**To:** Design team
**Subject:** Kick-off, toy quadcopter with camera

Our retail customers want a ready-to-fly toy quadcopter with a Wi-Fi camera, for beginners who fly in living rooms and gardens. Beginners hit walls, land hard and wear out batteries, so the craft has to survive that and be easy to put right. We plan 200,000 a year.

**Targets**
- Size ready to fly: within 350 x 350 mm and 125 mm high.
- Mass ready to fly, camera included: at most 160 g.
- Hover on one charge: 0.16 h.
- Payload: 15 g, which is the camera with its housing and holder.
- The view can be set anywhere from straight ahead to straight down, and stays there in flight. Rotor vibration must not show in the picture.
- On a level floor the camera stays clear at every view angle.
- Walls: when the craft drifts level into a flat wall from any side and presses with 3 N, no blade may touch the wall.
- Hard landing: 4 N upward on each side of the craft, without damage.
- A jammed rotor is cut off within 0.5 s.
- The pilot can tell front from rear in poor light.

**Must fit**
- Our stock 3.7 V, 750 mAh lithium polymer pack, 45 x 25 x 10 mm. Wrapped and swollen packs reach 48 x 25.5 x 11.1 mm. It has a two-pole plug on short leads.

**Service**
- The pack is changed without tools.
- Propellers and landing parts are changed with at most one small screwdriver.

**Environment**
- Dry weather, light wind, dust and cut grass.

Layout, drive, materials, processes and suppliers are yours to choose. Please come back with a layout, the reasons for it, and an honest list of what still has to be tested.

---

**What the brief asks of the air**

At the 160 g limit each of four rotors lifts 0.39 N in hover. The pack holds 3.7 V x 0.75 Ah = 2.8 Wh, so 0.16 h allows 17 W on average. Hover power therefore decides the drive, and grams decide most of the rest.

**1. Large, slow rotors behind one gear stage**

The simple alternative is a small propeller, say 55 mm, straight on each motor. At 160 g the ideal power in the air is then 13 W for four. If propeller and motor together turn half the pack's power into that, the pack gives 26 W and lasts 0.11 h. That misses the target.

Four 144 mm rotors need 5 W ideal. Each takes up to 5.9 mN m at 5,200 rpm. A 7 x 20 mm coreless motor (0.65 ohm, 55,000 rpm unloaded) stalls at 3.7 V / 5,760 rad/s x 5.7 A = 3.7 mN m, so it cannot drive such a rotor directly.

One spur stage of 9 to 65 teeth, module 0.3, gives 7.2 to 1:
- needed at the motor: 5.9 / 7.2 = 0.82 mN m at 37,500 rpm;
- available there: 3.7 x (1 - 37.5 / 55) = 1.18 mN m, which leaves 30% for losses in mesh, bushes and leads.

I expect 53 g of thrust a rotor at full throttle, 212 g in all.

**2. An X with its rotors 162 mm apart**

The blade tips of neighbours pass 18 mm apart. Each motor stands inboard of its rotor, shaft down, in a turret on the pod. The blades clear the turret by 3 mm. The pack hangs in a belly under the centre, with the main board above it.

**3. Keeping walls off the blades**

A full hoop round each rotor would add about 360 mm of rim to each guard, some 6 g for four before any extra spokes. A wall can only arrive from outside, so each guard is an arc of 88 degrees on three spokes. It holds a flat wall at least 5 mm off the tips. The spokes are 7 mm deep at the pod and 1.7 mm at the rim, because a push on the rim bends them most at the pod. With 4.3 and 1.9 mm, a push of about 1.3 N from below would lift the rim into the blades, and the craft itself weighs 1.4 N. Caught suddenly by a guard while it hangs still, it loads the rim with up to twice that, 2.7 N, and with more if it is sinking. The deeper spokes bend 3.4 times less, but the rim that shares a push among them is no stiffer. So the blades are reached at 1.3 x 3.4 = 4.4 N at most, sooner near the rim's ends, and sooner still if the guard's seat on the pod yields. That costs about 2 g for four guards.

**4. Gear centres that ignore the shell**

The shells are 0.8 mm thick and flex. The mesh tolerates 0.1 mm on its centres. So one moulding carries both the motor's sleeve and the rotor's bearing tower, and the shells only clamp it. Two sintered bronze bushes, 18 mm apart at their middles, carry a 2 mm steel shaft. Lift passes from the shaft's head through the wheel's hub into the lower bush.

**5. Light shells**

ABS would be stiffer, but at the same wall it is about 17% heavier than PP. The shells, covers, guards, skids and tray are PP. Apart from the chromed caps, ABS is kept for the door and the camera's mouldings, where stiffness and close fits matter more.

**6. A bay for a pack that swells**

Between roof and rails the bay is 11.2 mm high. Its walls are 25.7 mm apart at the narrowest, and it is 48.4 mm long to the door's shelf. A sprung tongue in the roof takes up the play over a new 10 mm pack and gives way to a swollen one. A foam pad on the door keeps the pack forward. The door hinges at its foot and has a finger catch.

**7. A camera that tilts by hand and hangs on rubber**

A servo would cost payload and power for something the user can do before take-off. The case turns on a stub inside a drum at its side, between two stops 90 degrees apart. A squeezed O-ring holds the angle. The case sits 6.5 mm off centre, so that case and drum together hang about central. Four rubber balls separate the camera from the airframe. The mount slides into hooks under the belly and latches.

**8. Electronics and leads**

- One low-side MOSFET with a flyback diode drives each motor.
- A 5 milliohm shunt in the pack's return shows a jam: 3.7 V / 0.65 ohm = 5.7 A, against 1.6 A at full throttle. The controller cuts all four motors within 0.2 s. That puts in 21 W x 0.2 s = 4.2 J, about 3 K averaged over the motor; the winding itself gets hotter.
- Lamps under the arms shine through orange lenses in front and green ones behind.
- Motor and lamp leads are pinched in forks beside the screw bosses.
- The camera's leads enter its case on the tilt axis, so tilting only twists them.

**How the pieces are made**

At 200,000 a year every plastic piece but the camera's flat face ring earns a mould.
- PP: shells, gear covers, guards, skids, tray, propellers. Windows above the belly's hooks let the lower shell do without slides. The upper shell's crown is to be flamed, so that ink holds on it, and printed with a warning that isn't in the model yet: "Stop the rotors before you take hold."
- Glass-filled PP: motor holders. It takes up almost no water, so the gear centres stay put.
- Acetal wheels, nylon pinions, tinted PC lenses, chromed ABS caps, silicone board dampers.
- ABS: door, mount plate, cradle, camera arm and case.
- Rotor shafts: headed from stainless wire, knurled, drilled, hardened and ground.
- Foam pads and the camera's black face: die cut. Boards: FR4.
- Bought: motors, bushes, pack, connectors, switch, aerial, camera module, rubber balls, O-ring, washer, 48 tapping screws.

**Order of assembly**

1. Press bushes and motor into each holder, then the pinion onto the motor. Press the wheels onto their shafts.
2. Into the lower shell: lenses, camera socket, door, tray, dampers, main board.
3. Seat the holders and lamp boards, lay the leads in their forks and plug them in.
4. Close the upper shell with 16 screws from below.
5. Push the shafts up through the bushes and screw on the gear covers.
6. Fit guards, propellers with their cross screws, and caps.
7. Close the camera's case round the arm's stub, screw the arm to the cradle, and button cradle and mount plate onto the rubber balls. Slide the mount in, plug the camera in, and snap on the skids.
8. Slide in the pack, join its plug and shut the door.

For service, one cross screw frees a propeller, and a firm pull frees a skid.

**Check against the brief**

| Target | Verdict |
|---|---|
| 350 x 350 x 125 mm | Met: about 317 x 317 x 113.4 mm |
| 160 g | To be weighed. The aim was 120 g; adding up the pieces gives about 139 g |
| Hover 0.16 h | To be tested. 12.5 W at 120 g becomes about 15.6 W at 139 g, so 2.8 / 15.6 = 0.18 h. At the 160 g limit it would be about 19 W and 0.14 h, too short, so the mass must be held to about 149 g |
| Payload 15 g | To be weighed. Of an estimated 17 g with the mount, 2.8 g are rubber balls and about 1.6 g the mount plate, which leaves about 13 g. If they count as holder, it is 2 g over; the buyer must be asked |
| View 0 to 90 degrees | Range met; holding by friction to be tested |
| Steady picture | To be tested |
| Camera clear of the floor | To be tested: 4.4 mm level, but only about 1 mm at half tilt, less what the rubber balls sag |
| Wall at 3 N | To be tested. A level push of about 4 N is estimated to bring spokes 4.3 mm deep to the blades; the 7 mm ones rise about 0.3 times as far. How far a wall met head-on bends the rim's ends inward must be worked out; survival of a faster hit isn't shown |
| 4 N a side on landing | To be tested. Shared evenly, the push gives a leg's root 2 x 8 / 3.8 + 2 x 4.5 / 5 = 6 MPa; at the middle of the foot bar it gives the bar up to 4 x 85 / 4 / 3.7 = 23 MPa. The leg's seat in the thin shell is unproven and has to be worked out |
| Jam cut in 0.5 s | Designed for 0.2 s; to be tested |
| Front and rear told apart | Two lens colours; visibility to be tested |
| Pack sizes | Not shown: 48.4 x 25.7 x 11.2 mm of room for 48 x 25.5 x 11.1 mm leaves 0.1 mm in height, which moulding tolerances can use up. They must be worked out, and the bay deepened to suit. The plug is drawn with 2 mm pitch; the stock plug and the length of its leads are to be confirmed by the buyer |
| Service | Met for pack (no tool) and propeller (one cross screw); the pull that frees a skid is to be tested |
| Wind, dust and grass | To be tested; the gears are covered but for a 2.4 mm hole under each pinion, and the pods' cooling slots are open |

**Weak spots**
- Thrust is only 212 / 139 = 1.5 times the estimated mass, so climbs are gentle.
- The skids do not save the camera in a fall or on rough ground. They need longer legs before release; the height limit leaves 125 - 113.4 = 11.6 mm.
- The camera's plug stands about 4 mm below the belly, where it can be knocked. It has to be sunk deeper or shielded by a rib.

**Still open**
- Fingers closed round a guard's rim reach the blades without any push, so a child who catches the craft by a guard can be hit by a blade or its splinters. A craft caught while it sinks, or by the end of a rim, may also still press that rim into the blades. The need for blades that are safe to touch is missed: their edges are 0.7 mm thick and must be rounded before release. The radius, at most 0.35 mm, the form of the tip and a parting line that leaves no sharp flash on the edge have to be worked out together, and the thrust measured again. The model below still has the square edges. Tests must then show that a caught or held guard stays clear of the running blades, and that these neither cut a dummy finger nor splinter on it.

design.py (build123d, millimetres) builds the pieces and their assembly, and ends with product, the parts list, where each made piece names the folder of its shop programs. Its other words: bodies: what moves as one, the first standing still; joins: how the copies of a body hold; joints: a tree, each at 0 in the pose drawn; after: joints that move first; holds_by: the pair that keeps a setting, or hand, or load; stops: copies that meet at the end of a range; couples: gears, screws, belts and cables; cables: drawn only; order: each copy with the way it comes from, and how far; show: about six seconds of the product at work; limbs: a latch, tab or flap that bends as part of its piece; yearly: how many are made in a year; spec: the ratings, loads, sizes and flows of such a product; turn: leaves its place by turning; aside: pushed off its place meanwhile; drives: what moves each axis; tools: tool points with their payload; balances: it walks, flies, swims or balances. Part 1 of 3:

FILE: design.py
"""Geared toy quadcopter with guards, skids and a Wi-Fi camera that tilts by hand on a damped mount."""

from functools import cache
from math import acos, atan2, cos, degrees, hypot, pi, radians, sin, sqrt, tan

from build123d import *


# ---- Layout. Heights are measured from the seam between the shells; along an arm, x points outward.
SEAM = 83.5  # above the floor
ROTOR_XY = 81
REACH = ROTOR_XY * sqrt(2)
ARMS = {"front left": 135, "front right": 45, "rear right": -45, "rear left": -135}
BLADE_ANGLES = {"front left": 52, "front right": 140.5, "rear right": 39.5, "rear left": 122}
WALL, COVER_WALL = 0.8, 1
DRAFT = 0.6
SLOPE = tan(radians(DRAFT))
RIB = 0.7
PLAY = 0.1  # each side, between mouldings
LEAD_IN = 0.35
GRIP = 0.08  # on the diameter, where mouldings are pressed together

# ---- Tapping screws and their bosses
SCREW_D, SCREW_L, SHORT_SCREW_L, LONG_SCREW_L = 1.4, 5, 4, 6
CROSS_SCREW_D = 1.2
PILOT_D, CLEAR_D, WELL_D, BOSS_D = 1.05, 1.6, 2.9, 3.0
PILOT_DEPTH = 4.8
SEAT = 1.0  # plastic under a screw's head
WELL_BOSS_D = 4.5
SPRUE_D = 1.6  # the upper shell is fed from inside, and keeps the stub

# ---- Skin. One row a section of half an arm: where it leaves the spine, where it meets the rim, half width,
# the raised panel's share of it, the panel's height, fullness above and below the seam.
ARM_ROWS = [
    (0, 24.7, 24.7, 0.51, 0.9, 2.6, 2.2),
    (2, 28, 22.1, 0.49, 0.9, 2.6, 2.2),
    (8, 33, 19.3, 0.42, 0.9, 2.5, 2.2),
    (18, 40, 16.8, 0.31, 0.8, 2.4, 2.2),
    (31, 47.5, 14.9, 0.24, 0.7, 2.3, 2.2),
    (45, 55.5, 13.2, 0.21, 0.4, 2.3, 2.3),
    (59, 64, 11.6, 0.2, 0, 2.4, 2.4),
    (71, 73, 10.3, 0.2, 0, 2.5, 2.5),
    (82, 82, 9.3, 0.2, 0, 2.6, 2.6),
    (90, 90, 8.8, 0.2, 0, 2.8, 2.7),
    (96, 96, 9.3, 0.2, 0, 3.0, 2.9),
    (101, 101, 11, 0.2, 0, 3.3, 3.1),
    (105.5, 105.5, 13, 0.2, 0, 3.6, 3.3),
    (110, 110, 14.4, 0.2, 0, 3.8, 3.4),
    (REACH, REACH, 15, 0.2, 0, 3.9, 3.5),
]
PROFILE_STEP = 10  # crown and keel below are given at these steps from the centre
PROFILE = [(19.6, 19), (19.1, 19), (17.8, 18.6), (15.9, 17.8), (14.2, 16.6), (12.8, 14.9), (11.7, 12.9), (10.5, 10.9), (9.7, 8.9), (9.3, 7.2), (9, 6.6), (8.9, 6.6), (8.9, 6.6), (8.9, 6.6)]
PANEL_BLEND = 2.2
RIM_LEAN = 0.03
WAIST = ARM_ROWS[0][1] * sqrt(2)
POD_R, POD_TOP, POD_BOTTOM = ARM_ROWS[-1][2], PROFILE[-1][0], -7

# ---- Gear stage
MODULE, PINION_TEETH, WHEEL_TEETH, SHIFT, PRESSURE_ANGLE = 0.3, 9, 65, 0.4, 20
PINION_THINNED, WHEEL_THINNED = 0.01, 0.08  # backlash that outlasts 0.1 on the centres
CENTRES = MODULE * (PINION_TEETH + WHEEL_TEETH) / 2
RATIO = WHEEL_TEETH / PINION_TEETH
WHEEL_Z, WHEEL_W, WHEEL_WEB, WHEEL_RIM_R, WHEEL_HUB_D, WHEEL_HUB_L = -10.6, 2, 1, 8.2, 4.4, 3.1
WHEEL_HOLES, WHEEL_HOLE_D, WHEEL_HOLE_R = 6, 3.6, 5.2
PINION_Z, PINION_W, PINION_BORE = -11.1, 3, 0.98
MOTOR_D, MOTOR_L, MOTOR_SHAFT_D, MOTOR_SHAFT_OUT, MOTOR_NOSE_D, MOTOR_FACE = 7, 20, 1, 5, 2.5, -7.1
BUSH_BORE, BUSH_D, BUSH_L, BUSH_PROUD, BUSH_GRIP = 2, 3, 3, 0.2, 0.03
SHAFT_D, SHAFT_WIRE, SHAFT_TOP, SHAFT_HEAD_D, SHAFT_HEAD_H, KNURL_L = 1.97, 2.1, 21, 3.2, 0.7, 3
SHAFT_L, SHAFT_POINT, CROSS_Z, CROSS_HOLE_D = SHAFT_TOP - WHEEL_Z, 0.3, 18.8, 1.25
FLAT_Y, FLAT_Z = 0.7, 16  # the flat that clocks the propeller

# ---- Motor holder
TOWER_D, TOWER_TOP, TOWER_BOTTOM, TOWER_BORE, TOWER_PARTING = 4.6, 13.7, -7, 2.3, 3.4
SLEEVE_D, SLEEVE_TOP, SLEEVE_BOTTOM, SLEEVE_SLIT, MOTOR_SEAT, PINION_PASS_D = 8.7, 3.2, -7.9, 1, 2.9, 4
SLEEVE_X = GRIP / 2 - CENTRES  # the sleeve springs open away from the tower, and then holds the motor on its centres
HOLDER_PLATE, EAR_W, EAR_END = 1, 4.4, 1.1

# ---- Pod
TURRET_TOP, TURRET_D, TURRET_TOP_D, TURRET_EDGE, TURRET_SLOT, TURRET_SLOT_R, TURRET_SILL = 15.9, 11.8, 9.9, 1.2, 1.8, 3.6, 9.6
WINDOW_AT, WINDOW_ANGLE, WINDOW_L, WINDOW_SILL = (-10.4, 10.2), 23, 7, 3.8
VENT_AT, VENT_ANGLE, VENT_L, VENT_W = (4.6, 11.7), -21, 4.2, 1.4
POD_SCREW_R, POD_SCREW_ANGLE = 12.8, 116  # outside the gear case
POD_SCREW = (POD_SCREW_R * cos(radians(POD_SCREW_ANGLE)), POD_SCREW_R * sin(radians(POD_SCREW_ANGLE)))
RECESS_R, RECESS_FLOOR, RECESS_ANGLE = 10.3, 5.4, 76
GUARD_SCREW_X, GUARD_PEG, GUARD_PEG_D, GUARD_PEG_L, GUARD_EYE_D = 12.2, (3.4, 8.6), 2, 3, 4.4
COVER_R, COVER_NOSE_R, COVER_BOTTOM, COVER_DRAFT, COVER_EDGE = 11.4, 5, -12.6, 2, 1
COVER_SCREWS, COVER_LUG_D, COVER_BOSS_D, COVER_LUG_BOTTOM, COVER_HOLE_D = (12.8, -17.7), 4.7, 3.8, -9.7, 2.4
THRUST_PAD_D = 2.6  # carries the shaft while the rotor gives no lift

# ---- Propeller. One row a station: radius, chord seen from above, height of the middle, pitch angle, thickness.
PROP_R, TIP_CORNER = 72, 3.5
BLADE_ROWS = [(2, 6.8, 23.3, 24, 1.9), (9, 11.6, 23.2, 24, 1.6), (17, 16, 23.1, 23, 1.3), (27, 17.6, 23.3, 21, 1.2), (38, 16.3, 23.6, 18, 1.1), (50, 14.5, 23.9, 15.5, 1), (61, 12.9, 24.1, 13.5, 0.9), (PROP_R, 11.2, 24.3, 12, 0.85)]
CAMBER, BLADE_EDGE = 0.04, 0.7
HUB_D, HUB_TOP, HUB_BOTTOM, STEM_D, STEM_BOTTOM, HUB_BORE = 9.3, 26, 20.6, 6.2, 14, 2.02
CAP_D, CAP_H, CAP_SPIGOT_D, CAP_SPIGOT_L, SOCKET_DEPTH = 7.9, 3.9, 6.2, 2.6, 2.9
CROSS_SEAT, CAP_RING, CAP_RING_DEPTH = 2.1, 0.15, 1.6

# ---- Guard
GUARD_R, GUARD_Z, GUARD_ANGLE, SPOKE_ANGLE, SPOKE_ROOT_ANGLE = 76.3, 14.8, 44, 35, 62
GUARD_RIM_W, GUARD_END_W, GUARD_T, SPOKE_W, HOOK_R, HOOK_TURN = 3.2, 1.9, 2.3, 2.2, 2.3, 115
GUARD_HUB_R, GUARD_HUB_T, GUARD_EYE_H, SPOKE_TOP_R = 13.9, 3, 7.2, GUARD_R - 1.5
SPOKE_ROOT_T, SPOKE_END_T, SPOKE_POST_D = 7, 1.7, 3.1  # deep, to help keep a guard caught from below off the blades; to be tested

# ---- Lamps
LENS_X, LENS_L, LENS_W, LENS_DEPTH, LENS_Z, LENS_RISE = 71.7, 33, 12.4, 4.2, -8.7, 0.2
LENS_RINGS = [(1, 0), (0.97, 0.28), (0.87, 0.56), (0.7, 0.77), (0.5, 0.9), (0.3, 0.97), (0.1, 1)]  # size and depth, from the rim down
LENS_WALL, LENS_TAB_W, LENS_TAB_Y, LENS_CATCH_Z, LENS_BARB = 1.15, 4, 5.15, -3, 0.5
ROOT_SCREW_X, ARM_SCREW_X, LAMP_PIN_X, LAMP_PIN_D = 40, 91, 57, 1.6
LAMP_BOARD, LAMP_BOARD_T, LAMP_PADS, WIRE_HOLE_D = ((54.5, 93.5), 5), 0.8, [(63, 1.1), (63, -1.1)], 0.6
LIP_SECTIONS, LIP_H, LIP_W = (5, 8), 1.3, 1.6
FORK_Y, FORK_GAP, FORK_PRONG, FORK_FLOOR = 2.9, 1.1, 1.2, -2  # each fork pinches two leads below the seam

# ---- Belly. One row a level: height, half width, half length, how far the front face is hollowed.
FLOOR = -25.5
BELLY_ROWS = [(FLOOR, 17.6, 30, 3), (-15.5, 24.4, 31.8, 8.2), (0, 25, 34.6, 10.4)]
BELLY_CORNER, BELLY_EDGE, HOLLOW_POWER = 4.5, 2, 1.65
BELLY_LEAN = (BELLY_ROWS[-1][2] - BELLY_ROWS[0][2]) / -FLOOR

# ---- Skid. One row a section of a leg: height, x, y.
LEG_XY, LEG_ROOT = 34.5, -16.5
LEG_PEG_D, LEG_PEG_L, LEG_BARB, LEG_BARB_H, LEG_SLIT = 3.3, 5, 0.45, 2, (1.1, 1.6)
LEG_KEY, LEG_KEY_W, LEG_KEY_H = (27, 32), 1.1, 0.8  # a skid seats only with its feet outward
LEG_X, LEG_CATCH = LEG_XY * sqrt(2), LEG_ROOT + LEG_PEG_L
LEG_PAD, LEG_PAD_W, LEG_PLATE = (25, 39.4), 5.2, 1.7
LEG_ROWS = [(-17.5, 37.1, 34.5), (-23.5, 37.4, 35.3), (-29.5, 38.4, 36.8), (-35.5, 40, 38.5), (-41.5, 41.1, 39.9), (-47.5, 41.5, 40.8), (-53.5, 41.6, 41.4), (-59.5, 41.6, 41.9), (-65.5, 41.6, 42.3), (-71.5, 41.6, 42.5), (-77.5, 41.6, 42.6)]
GUSSET_X = [25.4, 26, 29.4, 34.8, 40.2]  # its inner edge at the first rows
LEG_W, LEG_T, LEG_CORNER, GUSSET_T = 3.8, 2.8, 1.2, 1
FLUTE_W, FLUTE_DEPTH, FLUTE_ROW, BAR_POCKETS, BAR_POCKET_L, BAR_POCKET_DEPTH, BAR_RIB = 1, 0.5, 5, 3, 21, 1.7, 2.5  # on the inner side

# ---- Cell, tray, door and main board; the bay takes 102545 pouch packs up to 48 x 25.5 x 11.1 as wrapped and swollen
CELL_L, CELL_W, CELL_T, CELL_Y, VOLTS = 45, 25, 10, 3.9, 3.7
CELL_REAR, CELL_PLAY = CELL_Y - CELL_L / 2, 0.5
BAY_W, BAY_FLOOR, BAY_TOP, BAY_FRONT, BAY_REAR, RAIL_XS, RAIL_W = 27, -21.2, -10, 26.6, -25.6, (5.3, 10.1), 1
TRAY_SCREWS, TRAY_EAR_T, TRAY_WINDOW, TRAY_MOUTH = [(x, y) for x in (16.5, -16.5) for y in (21.5, -12.5)], 1.5, (18, 12), (-24, -21)
CELL_PAD, PAD_SQUEEZE, SHELF_Z, SHELF_T, SHELF_END = (11, 12, 4), 0.4, -17.6, 1.1, -21.8  # the pad is given free
ROOF_SPRING, SPRING_SLIT, SPRING_FOOT = (12, 14), 1, 7  # width and length; the foot is an arc of that chord
HINGE_R, HINGE_PIN_D, HINGE_PIN_L = 2.1, 2.1, 1.3
HINGE = (-28.2, FLOOR + HINGE_R)
BEARING_TOP = HINGE[1] + HINGE_PIN_D / 2 + PLAY
DOOR_W, DOOR_TOP, DOOR_GAP, DOOR_OPENS, DOOR_LEAN = 26.6, -9.1, 0.2, 175, degrees(atan2(BELLY_LEAN, 1))
CATCH_W, CATCH_OUT, CATCH_IN, CATCH_LOW, CATCH_TOP, CATCH_BARB = 5.6, -37, -24.2, -4.9, -0.3, 0.7
CATCH_T, CATCH_FACE, CATCH_BENDS = 1.7, WALL + 0.15 - WAIST, 6.5
CATCH_MIDDLE = (CATCH_LOW + CATCH_TOP) / 2
BOARD_W, BOARD_FRONT, BOARD_REAR, BOARD_T, BOARD_Z, BOARD_CORNER = 40, 18, -22, 0.8, -4.4, 1.5
BOARD_HOLES = [(x, y) for x in (-15, 15) for y in (-19, 15)]
BOARD_PINS, BOARD_PIN_D, BOARD_PIN_HOLE = [(x, 15.6) for x in (-10.4, 10.4)], 1.4, 1.7
BOARD_TONGUE = (4, -31)
# Keyed headers: across, along and high, poles, pitch, and the holes that they stand in
MOTOR_HEADER, LAMP_HEADER, CAMERA_HEADER = ((4.5, 5.9, 6), 2, 2, 0.8), ((3.2, 4.3, 4.2), 2, 1.25, 0.55), ((3.2, 5.5, 4.2), 3, 1.25, 0.55)
HEADER_WALL, HEADER_FLOOR, PLUG_HEAD = 0.5, 1.2, 1.6
HEADER_X, HEADER_Y, MOTOR_HEADER_STEP, LAMP_HEADER_STEP = 17.8, -2, 11.8, 6.2
CELL_PADS, CELL_HOLE_D, AERIAL_PAD = [(11, -23.5), (15, -23.5)], 1.1, (0, 16.4)
DAMPER_D, DAMPER_BORE, DAMPER_H, DAMPER_SQUEEZE = 4.4, 2.5, 1.4, 0.3  # height as fitted
BAROMETER_AT, FOAM_D, FOAM_HOLE_D, FOAM_T = (-11, 0.6), 9.8, 3.8, 2
AERIAL_D, AERIAL_L, AERIAL_RISE, AERIAL_BEND, AERIAL_TURN = 0.55, 31, 9, 3, 15  # a quarter wave long
SWITCH_AT, SWITCH_L, SWITCH_W, SWITCH_H, SWITCH_LEVER, SWITCH_TRAVEL = (10, -28.8), 8.6, 4.4, 4.5, (2, 1.5, 8), 2
SWITCH_PINS, SWITCH_PEGS, SWITCH_PIN_HOLE, SWITCH_PEG_HOLE = (-2, 0, 2), (-4.1, 4.1), 0.9, 1.5
POWER_PLUG, POWER_PLUG_Y, LEAD_BEND = (6, 6.2, 3.4), -22.8, 3.8
CAMERA_SOCKET, CAMERA_SOCKET_AT, CAMERA_SOCKET_Z = (3.4, 5.8, 5), (-16.7, -2), -26.3
CAMERA_PLUG, SOCKET_FLANGE = (2.2, 4.4, 6.5), 0.8
SOCKET_SEAT = CAMERA_SOCKET_Z + CAMERA_SOCKET[2] - SOCKET_FLANGE

# ---- Camera mount
BALL_XY, BALL_D, BALL_H, BALL_NECK_D, BALL_LIP_D, BALL_LIP_H, BALL_BORE = 19, 13.8, 6.6, 7.6, 11.6, 1.3, 5
MOUNT_T, MOUNT_Z, MOUNT_CORE, MOUNT_ARM_W = 1.1, -32.2, (23, 39), 7
RISER_X, RISER_FRONT, RISER_REAR, FLANGE_X, FLANGE_Z, RISER_LOW = 7.5, 19, -13, 9.2, -26.7, -27.2
FLANGE_L, NOSE_L, NOSE_RISE, NOSE_TAPER = 23, 2, 0.65, 0.9
HOOK_YS, HOOK_SPAN, HOOK_BOTTOM, HOOK_LEAD_IN = (-8, 8), 7, -27.8, 0.5
LATCH_W, LATCH_T, LATCH_ROOT, LATCH_TIP, LATCH_BARB, KEEL_W = 6, 1.4, 7, 27, 0.8, 1.6
BUTTON_Y, BUTTON_D, BUTTON_H = 24, 5.6, 2.7
CRADLE_Z = MOUNT_Z - BALL_H - MOUNT_T
COLLAR_D, COLLAR_YS, COLLAR_H = 17, (-6.5, -1), 2.8
NECK_Y, NECK, NECK_H, NECK_SEAM = -9.5, (11.6, 6.6), 24, 0.3

# ---- Camera. Its own z is the line of sight, its y points up; it tilts about its x, in the drum at the end of its arm.
CASE, CASE_DEPTH, CASE_CORNER, CASE_EDGE = 33, 9, 4, 1
CASE_X, CASE_Y, CASE_Z, TILT = -6.5, 13.4, -62.6, 90
BARREL_D, BARREL_END_D, BARREL_TOP, FACE_D, FACE_T, FUNNEL_D, APERTURE_D = 30, 27.8, 14.6, 25.4, 0.5, 9, 3.8
FACE_HOLE_D = FUNNEL_D + 2 * PLAY
DRUM_D, DRUM_END_D, DRUM_STEP, DRUM_L, DRUM_GAP = 25, 22.4, 5.8, 11, 0.4
DRUM_X = CASE_X + CASE / 2 + DRUM_GAP
CHEEK_T, CHEEK_BORDER, ARM_PEG_D, ARM_PEGS = 3.6, 3.2, 3.2, [(NECK_Y - CASE_Y, up) for up in (2, 10)]
PIVOT_D, PIVOT_IN, PIVOT_OUT, PIVOT_ROOT_D, BEARING_D = 4, 1.3, 5.4, 5.6, 8.6  # in and out: from the side of the case
PIVOT_TIP = -DRUM_GAP - PIVOT_IN - PLAY / 2
RING_CORD, RING_SQUEEZE, RING_GROOVE, RING_AT = 1.5, 0.2, 2, 3.4  # O-ring 4 x 1.5, whose friction keeps the tilt
WASHER_BORE, WASHER_D, WASHER_T = 2.2, 5, 0.3  # ISO 7089 M2
TILT_LUG, TILT_LUG_T, STOP_T = (6.9, 9.3), 2, 1.3  # runs between two ribs in the drum
CASE_SCREWS = [(0, 12), (-12, -12), (12, -12)]
TONGUE_H = 4
MODULE_SIDE, MODULE_T, MODULE_Z, MODULE_SCREW_X, MODULE_LENS_D = 20.4, 0.8, 1, 8, 7
LEAD_NOTCH = (3.6, 0.9)  # grips the three leads when the case is screwed shut

UP = (Align.CENTER, Align.CENTER, Align.MIN)
DOWN = (Align.CENTER, Align.CENTER, Align.MAX)


# ---- Moulding features

def post(d, tip, root, mode=Mode.ADD, draft=DRAFT):
    """A round boss or core pin: d across at the height tip, wider by its draft toward root."""
    h = abs(root - tip)
    base = Plane((0, 0, tip), x_dir=(1, 0, 0), z_dir=(0, 0, root - tip))
    add(Solid.make_cone(d / 2, d / 2 + h * tan(radians(draft)), h, base) if draft else Solid.make_cylinder(d / 2, h, base), mode=mode)


def drafted(outline, tip, root, mode=Mode.ADD, draft=DRAFT):
    """A prism on outline(grow), which grows by its draft from the height tip toward root."""
    grow = abs(root - tip) * tan(radians(draft))
    add(Solid.make_loft([Pos(0, 0, z) * outline(g).face().outer_wire() for z, g in ((tip, 0), (root, grow))], ruled=True), mode=mode)


def rib(xs, ys, tip, root, corner=0, mode=Mode.ADD, draft=DRAFT):
    """A rectangular rib, pad or pocket between xs and ys at the height tip."""
    def outline(grow):
        with BuildSketch() as plan:
            with Locations((sum(xs) / 2, sum(ys) / 2)):
                Rectangle(abs(xs[1] - xs[0]) + 2 * grow, abs(ys[1] - ys[0]) + 2 * grow)
            if corner:
                fillet(plan.vertices(), corner + grow)
        return plan.sketch
    drafted(outline, tip, root, mode, draft)


def about(width, middle=0):
    return middle - width / 2, middle + width / 2


def pair(x, y):
    return (x, y), (x, -y)


def polar(r, angle):
    return r * cos(radians(angle)), r * sin(radians(angle))


def on_arms(part, x=0, mode=Mode.ADD):
    """Repeats a feature on the four arms, x out from the centre."""
    with PolarLocations(x, 4, 45):
        add(part, mode=mode)


def blend(rows, t):
    """A smooth run through rows at t; the first and last row only set the slope at the ends."""
    k = min(int(t), len(rows) - 4)
    f = t - k
    return [b + f * (c - a + f * (2 * a - 5 * b + 4 * c - d + f * (3 * (b - c) + d - a))) / 2 for a, b, c, d in zip(*rows[k:k + 4])]


def traced(point, count):
    """A spline through point(0) to point(1)."""
    ends = [(point(f + 0.001) - point(f - 0.001)) / (0.002 * count) for f in (0, 1)]
    return Edge.make_spline([point(k / count) for k in range(count + 1)], ends, parameters=list(range(count + 1)), scale=False)


# ---- The skin of the airframe

def arm_row(t):
    second, last_but_one = ARM_ROWS[1], ARM_ROWS[-2]
    before = (second[0] / 2, second[2], second[1], *second[3:])
    after = (2 * REACH - last_but_one[0], 2 * REACH - last_but_one[1], *last_but_one[2:])
    return blend([before, *ARM_ROWS, after], t)


def skin_point(t, turn, side):
    """On section t, from the spine (turn 0) round to the rim (turn pi / 2)."""
    spine, rim, half, _, _, above, below = arm_row(t)
    n = above if side > 0 else below
    full = (abs(sin(turn)) ** n + abs(cos(turn)) ** n) ** (-1 / n)
    rise = full * cos(turn)
    out = full * sin(turn) * (1 - RIM_LEAN * rise)
    x, y = spine + (rim - spine) * out, half * out
    return Vector(x, y, side * rise * blend([PROFILE[1], *PROFILE], hypot(x, y) / PROFILE_STEP)[side < 0])


def wall_point(t, turn, side, depth):
    """The point that lies depth under the skin."""
    here = skin_point(t, turn, side)
    if not depth:
        return here
    along, around = skin_point(t + 0.01, turn, side) - skin_point(t - 0.01, turn, side), skin_point(t, turn + 0.01, side) - skin_point(t, turn - 0.01, side)
    inward = around.cross(along).normalized() * side
    x, y, z = inward
    if turn == 0 or t == 0:  # on the spine and between two arms the wall stays in the plane of symmetry
        x, y = (x * (t > 0), 0) if turn == 0 else ((x + y) / 2,) * 2
    return here + Vector(x * (here.X < REACH - 0.001), y, z * (abs(here.Z) > 0.001)) * depth


def arm_section(t, side, depth):
    spine, rim, half, share, step, n, _ = arm_row(t)
    edge, foot = (atan2(s, (1 - s ** n) ** (1 / n)) for s in (share + f * PANEL_BLEND / hypot(rim - spine, half) for f in (-0.15, 0.85)))
    runs = [(0, edge, step, step, 4), (edge, foot, step, 0, 3), (foot, pi / 2, 0, 0, 9)] if side > 0 else [(0, pi / 2, 0, 0, 12)]
    return Wire([traced(lambda f: wall_point(t, a + (b - a) * f, side, depth) + Vector(0, 0, p + (q - p) * f * f * (3 - 2 * f)), count) for a, b, p, q, count in runs])


@cache
def skin(side, depth=0):
    """The X above (side 1) or below (-1) the seam: half an arm is lofted, its pod revolved, and both are repeated."""
    sections = [arm_section(k / 2, side, depth) for k in range(2 * len(ARM_ROWS) - 1)]
    flank = Shell.make_loft(sections).faces()
    arm = [*flank, *(f.mirror(Plane.XZ) for f in flank), *(Face.revolve(e, 180, Axis((REACH, 0, 0), (0, 0, -1))) for e in sections[-1].edges())]
    dome = Shell([f.rotate(Axis.Z, angle) for angle in ARMS.values() for f in arm])
    rim = Wire([e for e in dome.edges() if all(abs(e.position_at(f).Z) < 0.001 for f in (0, 0.5, 1))])
    return Solid(Shell([*dome.faces(), Face(rim)]))


def belly(depth=0):
    """The battery hull under the waist, or the room that lies depth inside it."""
    (z0, w0, *_), (z1, w1, *_) = BELLY_ROWS[:2]
    flare = (w1 - w0) / (z1 - z0)
    with BuildPart() as hull:
        for z, half_w, half_l, hollow in BELLY_ROWS:
            lift = depth * (z == FLOOR)
            w, l = half_w - depth * hypot(1, flare * (z < 0)) + lift * flare, half_l - depth * hypot(1, BELLY_LEAN) + lift * BELLY_LEAN
            nose = hollow * (w / half_w) ** HOLLOW_POWER - depth * (hypot(1, HOLLOW_POWER * hollow / half_w) - 1)  # the front wall stays even out to its corners
            with BuildSketch(Plane.XY.offset(z + lift)) as level:
                with BuildLine():
                    Polyline((w, l + nose), (w, -l), (-w, -l), (-w, l + nose))
                    Spline([(k * w / 3, l + nose * (abs(k) / 3) ** HOLLOW_POWER) for k in range(-3, 4)])
                make_face()
                fillet(level.vertices(), BELLY_CORNER - depth)
        loft(ruled=True)
        fillet(hull.faces().sort_by(Axis.Z)[0].edges(), BELLY_EDGE - depth)
    return hull.part


def rear_wall(z, depth=0):
    """y of the belly's rear face at the height z."""
    return -BELLY_ROWS[0][2] - BELLY_LEAN * (z - FLOOR) + depth * hypot(1, BELLY_LEAN)


def teardrop(grow):
    """Outline of the gear case, round the wheel and the pinion."""
    big, small = COVER_R + grow, COVER_NOSE_R + grow
    touch = 180 - degrees(acos((big - small) / CENTRES))
    (x0, y0), (x1, y1) = polar(big, touch), polar(small, touch)
    with BuildSketch() as plan:
        with BuildLine():
            ThreePointArc((x0, -y0), (big, 0), (x0, y0))
            Line((x0, y0), (x1 - CENTRES, y1))
            ThreePointArc((x1 - CENTRES, y1), (-CENTRES - small, 0), (x1 - CENTRES, -y1))
            Line((x1 - CENTRES, -y1), (x0, -y0))
        make_face()
    return plan.sketch


def ring_sector(section, angle, mode=Mode.ADD):
    """A section (r, z) turned through angle to each side of the arm."""
    profile = Face(Wire.make_polygon([(*polar(r, -angle), z) for r, z in section]))
    add(Solid.revolve(profile, 2 * angle, Axis.Z), mode=mode)


def pod_screw_places():
    """About the rotor's axis; x points at the pod's wall."""
    return [Rot(0, 0, side * POD_SCREW_ANGLE) * Pos(POD_SCREW_R, 0) for side in (1, -1)]


# ---- Upper shell

def turret(depth=0):
    lean = (TURRET_D - TURRET_TOP_D) / 2 / (TURRET_TOP - POD_TOP)
    with BuildPart() as cone:
        with Locations((-CENTRES, 0)):
            post(TURRET_TOP_D - 2 * depth * (1 - lean), TURRET_TOP - depth, POD_TOP - 2 - depth, draft=degrees(atan2(lean, 1)))
        fillet(cone.edges().sort_by(Axis.Z)[-1], TURRET_EDGE - depth)
    return cone.part


@cache
def upper_openings():
    """What is sunk into a pod from above: cooling slots and windows, the tower's hole and the guard's seat."""
    over = TURRET_TOP + 1
    with BuildPart() as cuts:
        post(TOWER_D + 0.4, POD_TOP - 2, over)
        with Locations((-CENTRES, 0)), PolarLocations(0, 4, 45):
            rib((TURRET_SLOT_R, TURRET_D / 2 + 0.5), about(TURRET_SLOT), TURRET_SILL, over)
        for side in (1, -1):
            with Locations(Location((WINDOW_AT[0], side * WINDOW_AT[1], 0), (0, 0, side * WINDOW_ANGLE))):
                rib(about(WINDOW_L), (0, side * 4), WINDOW_SILL, POD_TOP + 1)
        ring_sector([(RECESS_R, RECESS_FLOOR), (POD_R + 1, RECESS_FLOOR), (POD_R + 1, POD_TOP + 1), (RECESS_R - 0.1, POD_TOP + 1)], RECESS_ANGLE)
        with Locations(*pair(*GUARD_PEG), (GUARD_SCREW_X, 0)):
            post(GUARD_EYE_D + 3 * PLAY, RECESS_FLOOR, POD_TOP + 1)
        with Locations(*pair(*GUARD_PEG)):
            post(GUARD_PEG_D + PLAY, RECESS_FLOOR - GUARD_PEG_L - 0.5, POD_TOP, draft=0)
        with Locations((GUARD_SCREW_X, 0)):
            post(PILOT_D, RECESS_FLOOR - SCREW_L, POD_TOP, draft=0)
    return cuts.part


@cache
def upper_outside():
    with BuildPart() as solid:
        add(skin(1))
        on_arms(turret(), REACH)
        on_arms(upper_openings(), REACH, Mode.SUBTRACT)
    return solid.part


@cache
def upper_room():
    """The hollow of the upper shell, less its bosses and the floor of the guard's seat."""
    under, over = RECESS_FLOOR - WALL, PROFILE[0][0]
    with BuildPart() as pod:
        ring_sector([(RECESS_R - WALL, under), (POD_R + 1, under), (POD_R + 1, POD_TOP), (RECESS_R - WALL - 0.1, POD_TOP)], RECESS_ANGLE + 5)
        with Locations(*pair(*GUARD_PEG), (GUARD_SCREW_X, 0)):
            post(GUARD_EYE_D + 2 * WALL, under, POD_TOP)
        with Locations(*pair(*GUARD_PEG)):
            post(GUARD_PEG_D + 2 * WALL, RECESS_FLOOR - GUARD_PEG_L, POD_TOP)
        rib((GUARD_SCREW_X - BOSS_D / 2, POD_R + 2), about(BOSS_D), RECESS_FLOOR - 4.3, POD_TOP, 1.4)
        rib(about(TURRET_D, -CENTRES), about(RIB), MOTOR_FACE + MOTOR_L + 2 * PLAY, TURRET_TOP)  # keeps the motor down in its sleeve
        with Locations(*pod_screw_places()):
            rib((-BOSS_D / 2, BOSS_D + 1), about(BOSS_D), HOLDER_PLATE, POD_TOP, 1.4)
            post(PILOT_D - 0.1, LONG_SCREW_L - SEAT + 0.6, HOLDER_PLATE - 1, Mode.SUBTRACT, 0.5)
        for x, seat, deep in ((ARM_SCREW_X, LAMP_BOARD_T, 6.5), (ROOT_SCREW_X, 0, 6)):
            with Locations((x - REACH, 0)):
                post(BOSS_D, seat, over)
                post(PILOT_D - 0.1, seat + deep, seat - 1, Mode.SUBTRACT, 0.5)
        with Locations((ROOT_SCREW_X - REACH, 0)):
            for side in (1, -1):
                rib(about(RIB), (side * BOSS_D / 3, side * POD_R), 7, over)
    with BuildPart() as room:
        add(skin(1, WALL))
        on_arms(turret(WALL), REACH)
        on_arms(pod.part, REACH, Mode.SUBTRACT)
        post(SPRUE_D, 0, over + 1, Mode.SUBTRACT)
    return room.part


def make_upper_shell():
    with BuildPart() as shell:
        add(upper_outside())
        add(upper_room(), mode=Mode.SUBTRACT)
    return shell.part


# ---- Lower shell

def lens_seat(grow, lift):
    """The oval under an arm, from below up to the sloping ledge of the lens."""
    with BuildPart() as oval:
        with BuildSketch(Plane.XY.offset(LEG_ROOT - 2)):
            with Locations((LENS_X, 0)):
                Ellipse(LENS_W / 2 + grow, LENS_L / 2 + grow, rotation=90)
        extrude(amount=-LEG_ROOT + 2)
        split(bisect_by=Plane((LENS_X, 0, LENS_Z + lift), z_dir=(-LENS_RISE, 0, 1)), keep=Keep.BOTTOM)
    return oval.part


def lens_window(grow):
    half, side = LENS_L / 2 - 4 + grow, LENS_TAB_Y + PLAY + grow
    corners = [(half, side / 2), (LENS_TAB_W, side), (-LENS_TAB_W, side), (-half, side / 2)]
    return Face(Wire.make_polygon([(LENS_X + way * x, way * y) for way in (1, -1) for x, y in corners]))


def lip_places():
    """Where a rib of the lower shell rises inside the upper shell's rim; x points at the wall."""
    places = []
    for t in LIP_SECTIONS:
        rim, inner = (wall_point(t, pi / 2, -1, depth) for depth in (0, WALL + 0.15))
        facing = degrees(atan2(rim.Y - inner.Y, rim.X - inner.X))
        places += [Rot(0, 0, angle) * Location((inner.X, side * inner.Y, 0), (0, 0, side * facing)) for angle in ARMS.values() for side in (1, -1)]
    return places + [Rot(0, 0, angle) * Pos(WAIST - WALL - 0.15, 0) for angle in (0, 90, 180)]


def leg_pads(inset, mode=Mode.ADD):
    for x in (1, -1):
        for y in (1, -1):
            rib((x * (LEG_PAD[0] + inset), x * (LEG_PAD[1] - inset)), about(LEG_PAD_W - 2 * inset, y * LEG_XY), LEG_ROOT + inset, LEG_ROOT + 5 + inset, 2.2 - inset, mode, 5)


def hook_places():
    return [Location((0, y, 0), (0, 0, turn)) for y in HOOK_YS for turn in (0, 180)]


@cache
def lower_openings():
    """What is sunk into the lower shell from below: screw wells, vents, lens seats, sockets and the door's opening."""
    below = HOOK_BOTTOM - 1
    with BuildPart() as arm:
        add(lens_seat(PLAY, 0))
        drafted(lens_window, LENS_CATCH_Z + 1, LEG_ROOT)
        with Locations((ROOT_SCREW_X, 0), (ARM_SCREW_X, 0), *pair(REACH + POD_SCREW[0], POD_SCREW[1])):
            post(WELL_D, -SEAT, LEG_ROOT - 2)
            post(CLEAR_D, 0, -2 * SEAT, draft=0)
        with Locations((LEG_X, 0)):
            post(LEG_PEG_D + PLAY, LEG_CATCH + 0.3, LEG_ROOT - 2)
        with Locations((REACH, 0)):
            post(TOWER_D + 3 * PLAY, POD_BOTTOM + 2, POD_BOTTOM - 1)
            with Locations((-CENTRES, 0)):
                post(SLEEVE_D + 3 * PLAY, POD_BOTTOM + 2, POD_BOTTOM - 1)
            with Locations(*[(x, 0) for x in COVER_SCREWS]):
                post(PILOT_D - 0.05, POD_BOTTOM + PILOT_DEPTH, POD_BOTTOM - 1, draft=0.5)
            with Locations(*[Location((VENT_AT[0], side * VENT_AT[1], 0), (0, 0, side * VENT_ANGLE)) for side in (1, -1)]):
                rib(about(VENT_L), about(VENT_W), -1.5, POD_BOTTOM - 1, 0.6)
    with BuildPart() as cuts:  # on the belly
        on_arms(arm.part)
        outside = -WAIST - 5
        rib(about(DOOR_W + 2 * DOOR_GAP), (outside, HINGE[0] + HINGE_R + DOOR_GAP), DOOR_TOP + DOOR_GAP, below)
        rib(about(CATCH_W + 3 * DOOR_GAP), (outside, rear_wall(DOOR_TOP, 2)), 0, DOOR_TOP - 1)
        rib(about(SWITCH_LEVER[0] + SWITCH_TRAVEL + 1, SWITCH_AT[0]), (outside, rear_wall(DOOR_TOP, 2)), BOARD_Z - SWITCH_W / 2 + SWITCH_LEVER[1] / 2 + BOARD_T + 0.4, DOOR_TOP - 1)
        with Locations(CAMERA_SOCKET_AT):
            rib(about(CAMERA_SOCKET[0] + PLAY), about(CAMERA_SOCKET[1] + PLAY), SOCKET_SEAT + 0.2, below)
        for side in (1, -1):
            rib((side * LATCH_W / 2, side * (LATCH_W / 2 + 1)), (LATCH_ROOT, LATCH_TIP + 1), FLOOR + 2, FLOOR - 0.5, draft=0)
        rib(about(LATCH_W + 2), (LATCH_TIP, LATCH_TIP + 1), FLOOR + 2, FLOOR - 0.5, draft=0)
    return cuts.part


def latch_button():
    """On the latch's tongue. The mount rides in over its cone and is caught behind its keel; a finger presses it up to free the mount."""
    r, tip = BUTTON_D / 2, -BUTTON_H
    with BuildPart() as button:
        with BuildSketch(Plane.XZ) as section:
            Polygon((0, FLOOR + 0.1), (r, FLOOR + 0.1), (r - 0.3, FLOOR + tip + 1.2), (0.8, FLOOR + tip), (0, FLOOR + tip), align=None)
            fillet([v for v in section.vertices() if 0.5 < v.X < r - 0.1], 1.2)
        revolve(axis=Axis.Z)
        rib(about(KEEL_W), (RISER_FRONT + PLAY - BUTTON_Y, 0), RISER_LOW - LATCH_BARB, FLOOR + 0.2)
    return Pos(0, BUTTON_Y) * button.part


@cache
def lower_outside():
    with BuildPart() as pod:
        drafted(teardrop, POD_BOTTOM, POD_BOTTOM + 3, draft=COVER_DRAFT)
        with Locations(*[(x, 0) for x in COVER_SCREWS]):
            post(COVER_BOSS_D, POD_BOTTOM, -1)
    with BuildPart() as mount:  # four hooks and a latch take the camera mount
        with Locations(*hook_places()):
            rib((RISER_X + 2 * PLAY, FLANGE_X + 2 * PLAY + WALL), about(HOOK_SPAN), HOOK_BOTTOM, FLOOR + WALL / 2)
        rib(about(2 * FLANGE_X), (RISER_REAR - PLAY - WALL, RISER_REAR - PLAY), FLANGE_Z, FLOOR + WALL / 2)
        add(latch_button())
        post(2.6, FLOOR - BUTTON_H, FLOOR + WALL / 2, draft=2)  # stub of the sprue
    with BuildPart() as solid:
        add(skin(-1))
        add(belly())
        on_arms(pod.part, REACH)
        with BuildPart():
            leg_pads(0)
        for x in (1, -1):
            for y in (1, -1):
                rib((x * LEG_KEY[0], x * LEG_KEY[1]), about(LEG_KEY_W, y * LEG_XY), LEG_ROOT - LEG_KEY_H, LEG_ROOT + WALL / 2)
        add(mount.part)
        add(lower_openings(), mode=Mode.SUBTRACT)
    return solid.part


@cache
def lower_room():
    """The hollow of the lower shell, less its bosses, ribs and ledges."""
    with BuildPart() as arm:
        add(lens_seat(PLAY + WALL, WALL))
        for side in (1, -1):
            rib(about(LENS_TAB_W + 1, LENS_X), (side * (LENS_TAB_Y - 0.2), side * (LENS_TAB_Y + PLAY + WALL)), LENS_CATCH_Z, LENS_Z - 1)
        with Locations((ROOT_SCREW_X, 0), (ARM_SCREW_X, 0), *pair(REACH + POD_SCREW[0], POD_SCREW[1])):
            post(WELL_BOSS_D, 0, LEG_ROOT - 2)
        with Locations((LEG_X, 0)):
            post(LEG_PEG_D + 3 * WALL, LEG_CATCH, LEG_ROOT)
        prong = (FORK_Y + FORK_GAP / 2, FORK_Y + FORK_GAP / 2 + FORK_PRONG)
        for x, wide, floor in ((ARM_SCREW_X, 2 * POD_R, POD_BOTTOM - 2), (ROOT_SCREW_X, 2 * prong[1] + 0.4, LEG_ROOT - 1)):
            rib(about(RIB, x), about(wide), FORK_FLOOR, floor)
            for side in (1, -1):
                rib(about(RIB - 0.05, x), [side * y for y in prong], 0, FORK_FLOOR)
        with Locations((LAMP_PIN_X, 0)):
            post(LAMP_PIN_D + 1, 0, LEG_ROOT)
        outer, inner = (REACH + x for x in COVER_SCREWS)
        rib((outer - BOSS_D / 2, outer + 5), about(BOSS_D), POD_BOTTOM + PILOT_DEPTH + WALL, POD_BOTTOM - 1, 1.4)
        with Locations((inner, 0)):
            post(BOSS_D, POD_BOTTOM + PILOT_DEPTH + WALL, POD_BOTTOM - 1)
    with BuildPart() as fittings:
        on_arms(arm.part)
        rib(about(LATCH_W + 1), (LATCH_ROOT - 4, LATCH_TIP + 0.5), FLOOR + LATCH_T, FLOOR)
        for x, y in TRAY_SCREWS:
            with Locations(Location((x, y, 0), (0, 0, 180 * (x < 0)))):
                post(BOSS_D, BAY_TOP, FLOOR)
                rib((1, 5), about(RIB), BAY_TOP - 4, FLOOR)
                post(PILOT_D - 0.05, BAY_TOP - PILOT_DEPTH, BAY_TOP + 1, Mode.SUBTRACT, 0.5)
        with Locations(*lip_places()):
            rib((-LIP_W, 1.5), about(RIB), 0, LEG_ROOT + 3)
        for side in (1, -1):
            for x, rear in zip(RAIL_XS, (BAY_REAR, CELL_REAR)):
                rib(about(RAIL_W, side * x), (rear, BAY_FRONT), BAY_FLOOR, FLOOR)
            rib((side * BAY_W / 2, side * (DOOR_W / 2 + 2 * HINGE_PIN_L + 3)), (HINGE[0] - 4, HINGE[0] + HINGE_R), BEARING_TOP, FLOOR)
        with BuildSketch(Plane.YZ):
            with Locations((HINGE[0], HINGE[1] + 1)):
                SlotCenterToCenter(2, HINGE_PIN_D + 2 * PLAY, rotation=90)
        extrude(amount=DOOR_W / 2 + HINGE_PIN_L + 2 * PLAY, both=True, mode=Mode.SUBTRACT)
        with Locations(CAMERA_SOCKET_AT):
            rib(about(CAMERA_SOCKET[0] + PLAY + 2 * WALL), about(CAMERA_SOCKET[1] + PLAY + 2 * WALL), SOCKET_SEAT, FLOOR)
    with BuildPart() as window:  # over a hook's lip, which slopes away at its ends
        with BuildSketch(Plane.YZ.offset(RISER_X + PLAY)):
            end, lip = HOOK_SPAN / 2 + PLAY, FLANGE_Z - 0.05
            half = [(end - 2.5 * HOOK_LEAD_IN, lip), (end, lip - HOOK_LEAD_IN), (end, FLOOR + 1.5)]
            Polygon(*half, *[(-y, z) for y, z in reversed(half)], align=None)
        extrude(amount=FLANGE_X - RISER_X + PLAY, dir=(1, 0, 0))
    with BuildPart() as room:
        add(skin(-1, WALL))
        add(belly(WALL))
        with BuildPart():
            leg_pads(WALL)
        add(fittings.part, mode=Mode.SUBTRACT)
        with Locations(*hook_places()):
            add(window.part)
        with Locations((0, BUTTON_Y)):
            post(BUTTON_D / 2, FLOOR - BUTTON_H / 2, FLOOR + 2 * LATCH_T, draft=3)
    return room.part


@cache
def lower_pins():
    """What rises above the seam: the locating lips, and a pin for each lamp board."""
    with BuildPart() as pins:
        with Locations(*lip_places()):
            rib((-LIP_W + 0.1, -0.1), about(RIB - 0.1), LIP_H, 0, draft=2)
        with PolarLocations(LAMP_PIN_X, 4, 45):
            post(LAMP_PIN_D, LIP_H, 0)
    return pins.part


def make_lower_shell():
    with BuildPart() as shell:
        add(lower_outside())
        add(lower_room(), mode=Mode.SUBTRACT)
        add(lower_pins())
    return shell.part

# ---- Rotor drive, built about the rotor's axis

def make_motor_holder():
    """Bearing tower and motor sleeve in one moulding, so that the mesh does not depend on the shell. 
    no water."""
    with BuildPart() as holder:
        with BuildSketch() as plate:
            ear = [tuple((pod_screw_places()[0] * Pos(EAR_END, y)).position)[:2] for y in about(EAR_W)]
            half = [(3.4, 1.6), *ear, (-CENTRES, SLEEVE_D / 2 - 0.6)]
            Polygon(*half, *[(x, -y) for x, y in reversed(half)], align=None)
            fillet([v for v in plate.vertices() if v.X > -CENTRES + 1], 0.8)
            with Locations(*pod_screw_places()):
                SlotCenterPoint((EAR_END, 0), (0, 0), CLEAR_D, mode=Mode.SUBTRACT)
        extrude(amount=HOLDER_PLATE)
        post(TOWER_D, TOWER_TOP, 0)
        post(TOWER_D + 0.12, TOWER_BOTTOM, 0)
        rib((-CENTRES + SLEEVE_D / 2 - 0.4, -TOWER_D / 2 + 0.3), about(WALL), -4.5, 0)
        with Locations((SLEEVE_X, 0)):
            post(SLEEVE_D + 0.05, SLEEVE_TOP, 0)
            post(SLEEVE_D, POD_BOTTOM, 0)
            post(MOTOR_D - 0.2, SLEEVE_BOTTOM, POD_BOTTOM, draft=40)
            post(MOTOR_D - GRIP, MOTOR_FACE, SLEEVE_TOP, Mode.SUBTRACT, 0)
            post(MOTOR_D, MOTOR_FACE + MOTOR_SEAT, SLEEVE_TOP, Mode.SUBTRACT)
            post(MOTOR_D - 0.1, SLEEVE_TOP - LEAD_IN, SLEEVE_TOP, Mode.SUBTRACT, 40)
            post(PINION_PASS_D, SLEEVE_BOTTOM, MOTOR_FACE, Mode.SUBTRACT, 0)
            for end in (SLEEVE_TOP, SLEEVE_BOTTOM):  # slit through wall and floor, so that it grips as a spring
                rib((-SLEEVE_D, 0), about(SLEEVE_SLIT), MOTOR_FACE, end, mode=Mode.SUBTRACT)
        for end, inward in ((TOWER_TOP, -1), (TOWER_BOTTOM, 1)):
            post(TOWER_BORE, TOWER_PARTING, end, Mode.SUBTRACT)
            post(BUSH_D - BUSH_GRIP, end + inward * (BUSH_L - BUSH_PROUD), end, Mode.SUBTRACT, 0)
            post(BUSH_D - 0.2, end + inward * 0.4, end, Mode.SUBTRACT, 30)
    return holder.part


def gear_outline(teeth, shift, thinned, first):
    """Involute teeth, the first one pointing along the angle first."""
    pitch_r, pressure = MODULE * teeth / 2, radians(PRESSURE_ANGLE)
    base_r, tip_r, root_r = pitch_r * cos(pressure), pitch_r + MODULE * (0.95 + shift), pitch_r - MODULE * (1.35 - shift)
    thick = MODULE * (pi / 2 + 2 * shift * tan(pressure)) - thinned

    def half_angle(r):
        roll = acos(min(base_r / r, 1))
        return degrees(thick / 2 / pitch_r + tan(pressure) - pressure - tan(roll) + roll)

    start = max(base_r, root_r)
    radii, edges = (start, (start + tip_r) / 2, tip_r), []
    for k in range(teeth):
        middle = first + k * 360 / teeth
        for side in (-1, 1):
            edges.append(Edge.make_three_point_arc(*[polar(r, middle + side * half_angle(r)) for r in radii]))
            if root_r < start:
                edges.append(Edge.make_line(*[polar(r, middle + side * half_angle(start)) for r in (root_r, start)]))
        edges.append(Edge.make_line(*[polar(tip_r, middle + side * half_angle(tip_r)) for side in (-1, 1)]))
        edges.append(Edge.make_line(polar(root_r, middle + half_angle(start)), polar(root_r, middle + 360 / teeth - half_angle(start))))
    return Face(Wire.combine(edges)[0])


def make_gear_wheel():
    with BuildPart() as wheel:
        extrude(gear_outline(WHEEL_TEETH, -SHIFT, WHEEL_THINNED, 180 + 180 / WHEEL_TEETH), WHEEL_W, (0, 0, 1))
        post(2 * WHEEL_RIM_R, WHEEL_WEB, WHEEL_W, Mode.SUBTRACT, 5)
        post(WHEEL_HUB_D, WHEEL_HUB_L, WHEEL_WEB)
        with PolarLocations(WHEEL_HOLE_R, WHEEL_HOLES):
            post(WHEEL_HOLE_D, 0, WHEEL_W, Mode.SUBTRACT, 0)
        post(SHAFT_WIRE - 0.09, 0, WHEEL_HUB_L, Mode.SUBTRACT, 0)
        post(SHAFT_WIRE - 0.2, LEAD_IN, 0, Mode.SUBTRACT, 45)
    return wheel.part


def make_pinion():
    with BuildPart() as pinion:
        extrude(gear_outline(PINION_TEETH, SHIFT, PINION_THINNED, 0), PINION_W, (0, 0, 1))
        post(PINION_BORE, 0, PINION_W, Mode.SUBTRACT, 0)
        post(PINION_BORE - 0.1, PINION_W - LEAD_IN, PINION_W, Mode.SUBTRACT, 30)
    return pinion.part


def make_rotor_shaft():
    with BuildPart() as shaft:
        post(SHAFT_HEAD_D, -SHAFT_HEAD_H, 0, draft=0)
        post(SHAFT_WIRE, 0, KNURL_L, draft=0)
        post(SHAFT_D, KNURL_L, SHAFT_L, draft=0)
        chamfer(shaft.edges().sort_by(Axis.Z)[-1], SHAFT_POINT)
        fillet(shaft.edges().sort_by(Axis.Z)[0], 0.2)
        rib(about(SHAFT_D), (FLAT_Y, SHAFT_D), FLAT_Z - WHEEL_Z, SHAFT_L, mode=Mode.SUBTRACT, draft=0)
        with Locations((0, 0, CROSS_Z - WHEEL_Z)):
            Cylinder(CROSS_HOLE_D / 2, 2 * SHAFT_D, rotation=(90, 0, 0), mode=Mode.SUBTRACT)
    return shaft.part


def make_bush():
    with BuildPart() as bush:
        Cylinder(BUSH_D / 2, BUSH_L, align=UP)
        Hole(BUSH_BORE / 2)
        chamfer(bush.edges().filter_by(GeomType.CIRCLE), 0.1)
    return bush.part


def make_motor_can():
    """Coreless motor 7 x 20; the shaft points along +z."""
    with BuildPart() as can:
        Cylinder(MOTOR_D / 2, MOTOR_L, align=DOWN)
        fillet(can.edges().group_by(Axis.Z)[-1], 0.4)
        Cylinder(MOTOR_NOSE_D / 2, 1)
        with Locations((0, 0, -MOTOR_L)):
            Cylinder(MOTOR_D / 2 - 0.5, 0.8, mode=Mode.SUBTRACT)
        with Locations((0, 0, 0.5)):
            Hole(MOTOR_SHAFT_D / 2 + 0.03, MOTOR_L - 1.5)
    return can.part


def make_motor_shaft():
    with BuildPart() as shaft:
        post(MOTOR_SHAFT_D, 3 - MOTOR_L, MOTOR_SHAFT_OUT, draft=0)
        chamfer(shaft.edges().group_by(Axis.Z)[-1], 0.1)
    return shaft.part


def gear_room(depth, top):
    """The gear cover's outside, or the room that lies depth inside it, up to the height top."""
    narrow = (POD_BOTTOM - COVER_BOTTOM - depth) * tan(radians(COVER_DRAFT)) + depth
    with BuildPart() as cup:
        drafted(lambda grow: teardrop(grow - narrow), COVER_BOTTOM + depth, top, draft=COVER_DRAFT)
        fillet(cup.faces().sort_by(Axis.Z)[0].edges(), max(COVER_EDGE - depth, 0.25))
    return cup.part


def make_gear_cover():
    outer, inner = COVER_SCREWS
    with BuildPart() as lugs:
        with Locations((inner, 0)):
            post(COVER_LUG_D, COVER_BOTTOM + 0.6, POD_BOTTOM, draft=1)
        split(bisect_by=Plane((inner - COVER_LUG_D / 2, 0, POD_BOTTOM - SEAT - 0.6), z_dir=(1, 0, 1.2)))
        with Locations((outer, 0)):
            post(COVER_LUG_D, COVER_LUG_BOTTOM, POD_BOTTOM, draft=1)
    with BuildPart() as cover:
        add(gear_room(0, POD_BOTTOM))
        add(lugs.part)
        add(gear_room(WALL, POD_BOTTOM + 1), mode=Mode.SUBTRACT)
        pad = WHEEL_Z - SHAFT_HEAD_H
        post(THRUST_PAD_D, pad, COVER_BOTTOM + WALL / 2, draft=45)
        post(THRUST_PAD_D - 0.6, pad - WALL, COVER_BOTTOM, Mode.SUBTRACT, 45)
        with Locations(*[(x, 0) for x in COVER_SCREWS]):
            post(WELL_D - 0.05, POD_BOTTOM - SEAT, COVER_BOTTOM, Mode.SUBTRACT)
            post(CLEAR_D, POD_BOTTOM, COVER_BOTTOM, Mode.SUBTRACT, 0)
        with Locations((-CENTRES, 0)):
            post(COVER_HOLE_D, COVER_BOTTOM, POD_BOTTOM, Mode.SUBTRACT, 0)
    return cover.part


# ---- Propeller and cap

def blade_point(row, y, side=0):
    """On a station of the blade: side 1 its upper face, -1 its lower face, 0 the line between them."""
    r, chord, z, pitch, thick = row
    bow = 1 - (2 * y / chord) ** 2
    return Vector(r, y, z + y * tan(radians(pitch)) + CAMBER * chord * (bow - 0.5) + side * (BLADE_EDGE + (thick - BLADE_EDGE) * bow) / 2)


def blade_stations():
    """The rows, the last one carried on past the tip."""
    return [*BLADE_ROWS[:-1], (PROP_R + 1, *BLADE_ROWS[-1][1:])]


def blade():
    sections = []
    for row in blade_stations():
        top, bottom = (traced(lambda f: blade_point(row, (f - 0.5) * (row[1] + 1), side), 4) for side in (1, -1))
        sections.append(Wire([top, Edge.make_line(top @ 1, bottom @ 1), bottom, Edge.make_line(bottom @ 0, top @ 0)]))
    with BuildPart() as wing:
        add(Solid.make_loft(sections))
        with BuildSketch(Plane.XY.offset(STEM_BOTTOM)) as plan:
            with BuildLine():
                lead, trail = (Spline([(r + 0.2 * (r < HUB_D / 2), side * chord / 2) for r, chord, *_ in BLADE_ROWS]) for side in (1, -1))
                Line(lead @ 0, trail @ 0)
                Line(lead @ 1, trail @ 1)
            make_face()
            fillet(plan.vertices().group_by(Axis.X)[-1], TIP_CORNER)
        extrude(amount=HUB_TOP, dir=(0, 0, 1), mode=Mode.INTERSECT)
    return wing.part


def cap_ring(d, top, mode=Mode.ADD):
    """The ring on the cap's spigot, or its groove in the hub."""
    r, middle = d / 2, top - CAP_RING_DEPTH
    section = Face(Wire.make_polygon([(r - CAP_RING, 0, middle - 0.8), (r + CAP_RING, 0, middle), (r - CAP_RING, 0, middle + 0.6)]))
    add(Solid.revolve(section, 360, Axis.Z), mode=mode)


@cache
def make_anticlockwise_propeller():
    waist = BLADE_ROWS[0][2]
    with BuildPart() as propeller:
        with BuildSketch(Plane.XZ) as hub:
            r, stem = HUB_D / 2, STEM_D / 2
            Polygon((0, STEM_BOTTOM), (stem - 0.08, STEM_BOTTOM), (stem + 0.08, HUB_BOTTOM), (r - 0.05, HUB_BOTTOM), (r, waist), (r - 0.05, HUB_TOP), (0, HUB_TOP), align=None)
            fillet([v for v in hub.vertices() if r - 0.1 < v.X < r - 0.01], 0.4)
        revolve(axis=Axis.Z)
        with PolarLocations(0, 2):
            add(blade())
        post(CAP_SPIGOT_D - GRIP, HUB_TOP - SOCKET_DEPTH, HUB_TOP, Mode.SUBTRACT, 0)
        cap_ring(CAP_SPIGOT_D - GRIP, HUB_TOP, Mode.SUBTRACT)
        post(HUB_BORE, SHAFT_TOP, STEM_BOTTOM, Mode.SUBTRACT, 0)  # on the shaft's tip and flat, the cross holes are in line
        with BuildSketch(Plane.YZ):
            flat = FLAT_Y + (HUB_BORE - SHAFT_D) / 2
            Polygon((HUB_BORE, SHAFT_TOP + 0.2), (flat, SHAFT_TOP + 0.2), (flat, FLAT_Z + 0.8), (flat + 0.4, FLAT_Z + 0.1), (HUB_BORE, FLAT_Z + 0.1), align=None)
        extrude(amount=HUB_BORE / 2, both=True)
        post(HUB_BORE - 0.1, STEM_BOTTOM + LEAD_IN, STEM_BOTTOM, Mode.SUBTRACT, 30)
        add(cross_screw_hole(), mode=Mode.SUBTRACT)
    return propeller.part


def cross_screw_hole(out=STEM_D):
    """Counterbore and pilot for the screw through hub and shaft; it bites in both walls."""
    with BuildPart() as hole:
        with Locations(Location((0, 0, CROSS_Z), (-90, 0, 0))):
            post(2 * CROSS_SCREW_D + 0.1, CROSS_SEAT, out, draft=0)
            post(0.75 * CROSS_SCREW_D, -STEM_D / 2 - 0.5, CROSS_SEAT, draft=0)
    return hole.part


def make_clockwise_propeller():
    with BuildPart() as propeller:
        add(make_anticlockwise_propeller())
        mirror(about=Plane.YZ, mode=Mode.REPLACE)
    return propeller.part


def make_cap():
    r, spigot = CAP_D / 2, CAP_SPIGOT_D / 2
    with BuildPart() as cap:
        with BuildSketch(Plane.XZ):
            with BuildLine():
                RadiusArc((0, CAP_H), (r, 0), r + 0.02)
                Polyline((r, 0), (spigot, 0), (spigot, 0.4 - CAP_SPIGOT_L), (spigot - 0.25, -CAP_SPIGOT_L), (spigot - COVER_WALL, -CAP_SPIGOT_L), (spigot - COVER_WALL - 0.05, CAP_H - spigot - 0.1))
                RadiusArc((0, CAP_H - COVER_WALL - 0.1), (spigot - COVER_WALL - 0.05, CAP_H - spigot - 0.1), spigot - COVER_WALL)
                Line((0, CAP_H - COVER_WALL - 0.1), (0, CAP_H))
            make_face()
        revolve(axis=Axis.Z)
        cap_ring(CAP_SPIGOT_D, 0)
    return cap.part


# ---- Guard, skid and lens

def guard_height(r):
    """The spokes leave the pod level and bend up to the rim."""
    root = RECESS_FLOOR + GUARD_EYE_H / 2
    return root + (GUARD_Z - root) * min(max(r - POD_R, 0) / (SPOKE_TOP_R - POD_R), 1) ** 1.8


def spoke_depth(r):
    """Deepest at the pod, where a push on the rim bends a spoke most."""
    return SPOKE_ROOT_T + (SPOKE_END_T - SPOKE_ROOT_T) * ((r - GUARD_SCREW_X) / (GUARD_R - GUARD_SCREW_X)) ** 1.5


def oval(at, heading, wide, high):
    plane = Plane(at, x_dir=(0, 0, 1), z_dir=heading)
    return Wire([Edge.make_ellipse(high / 2, wide / 2, plane)])
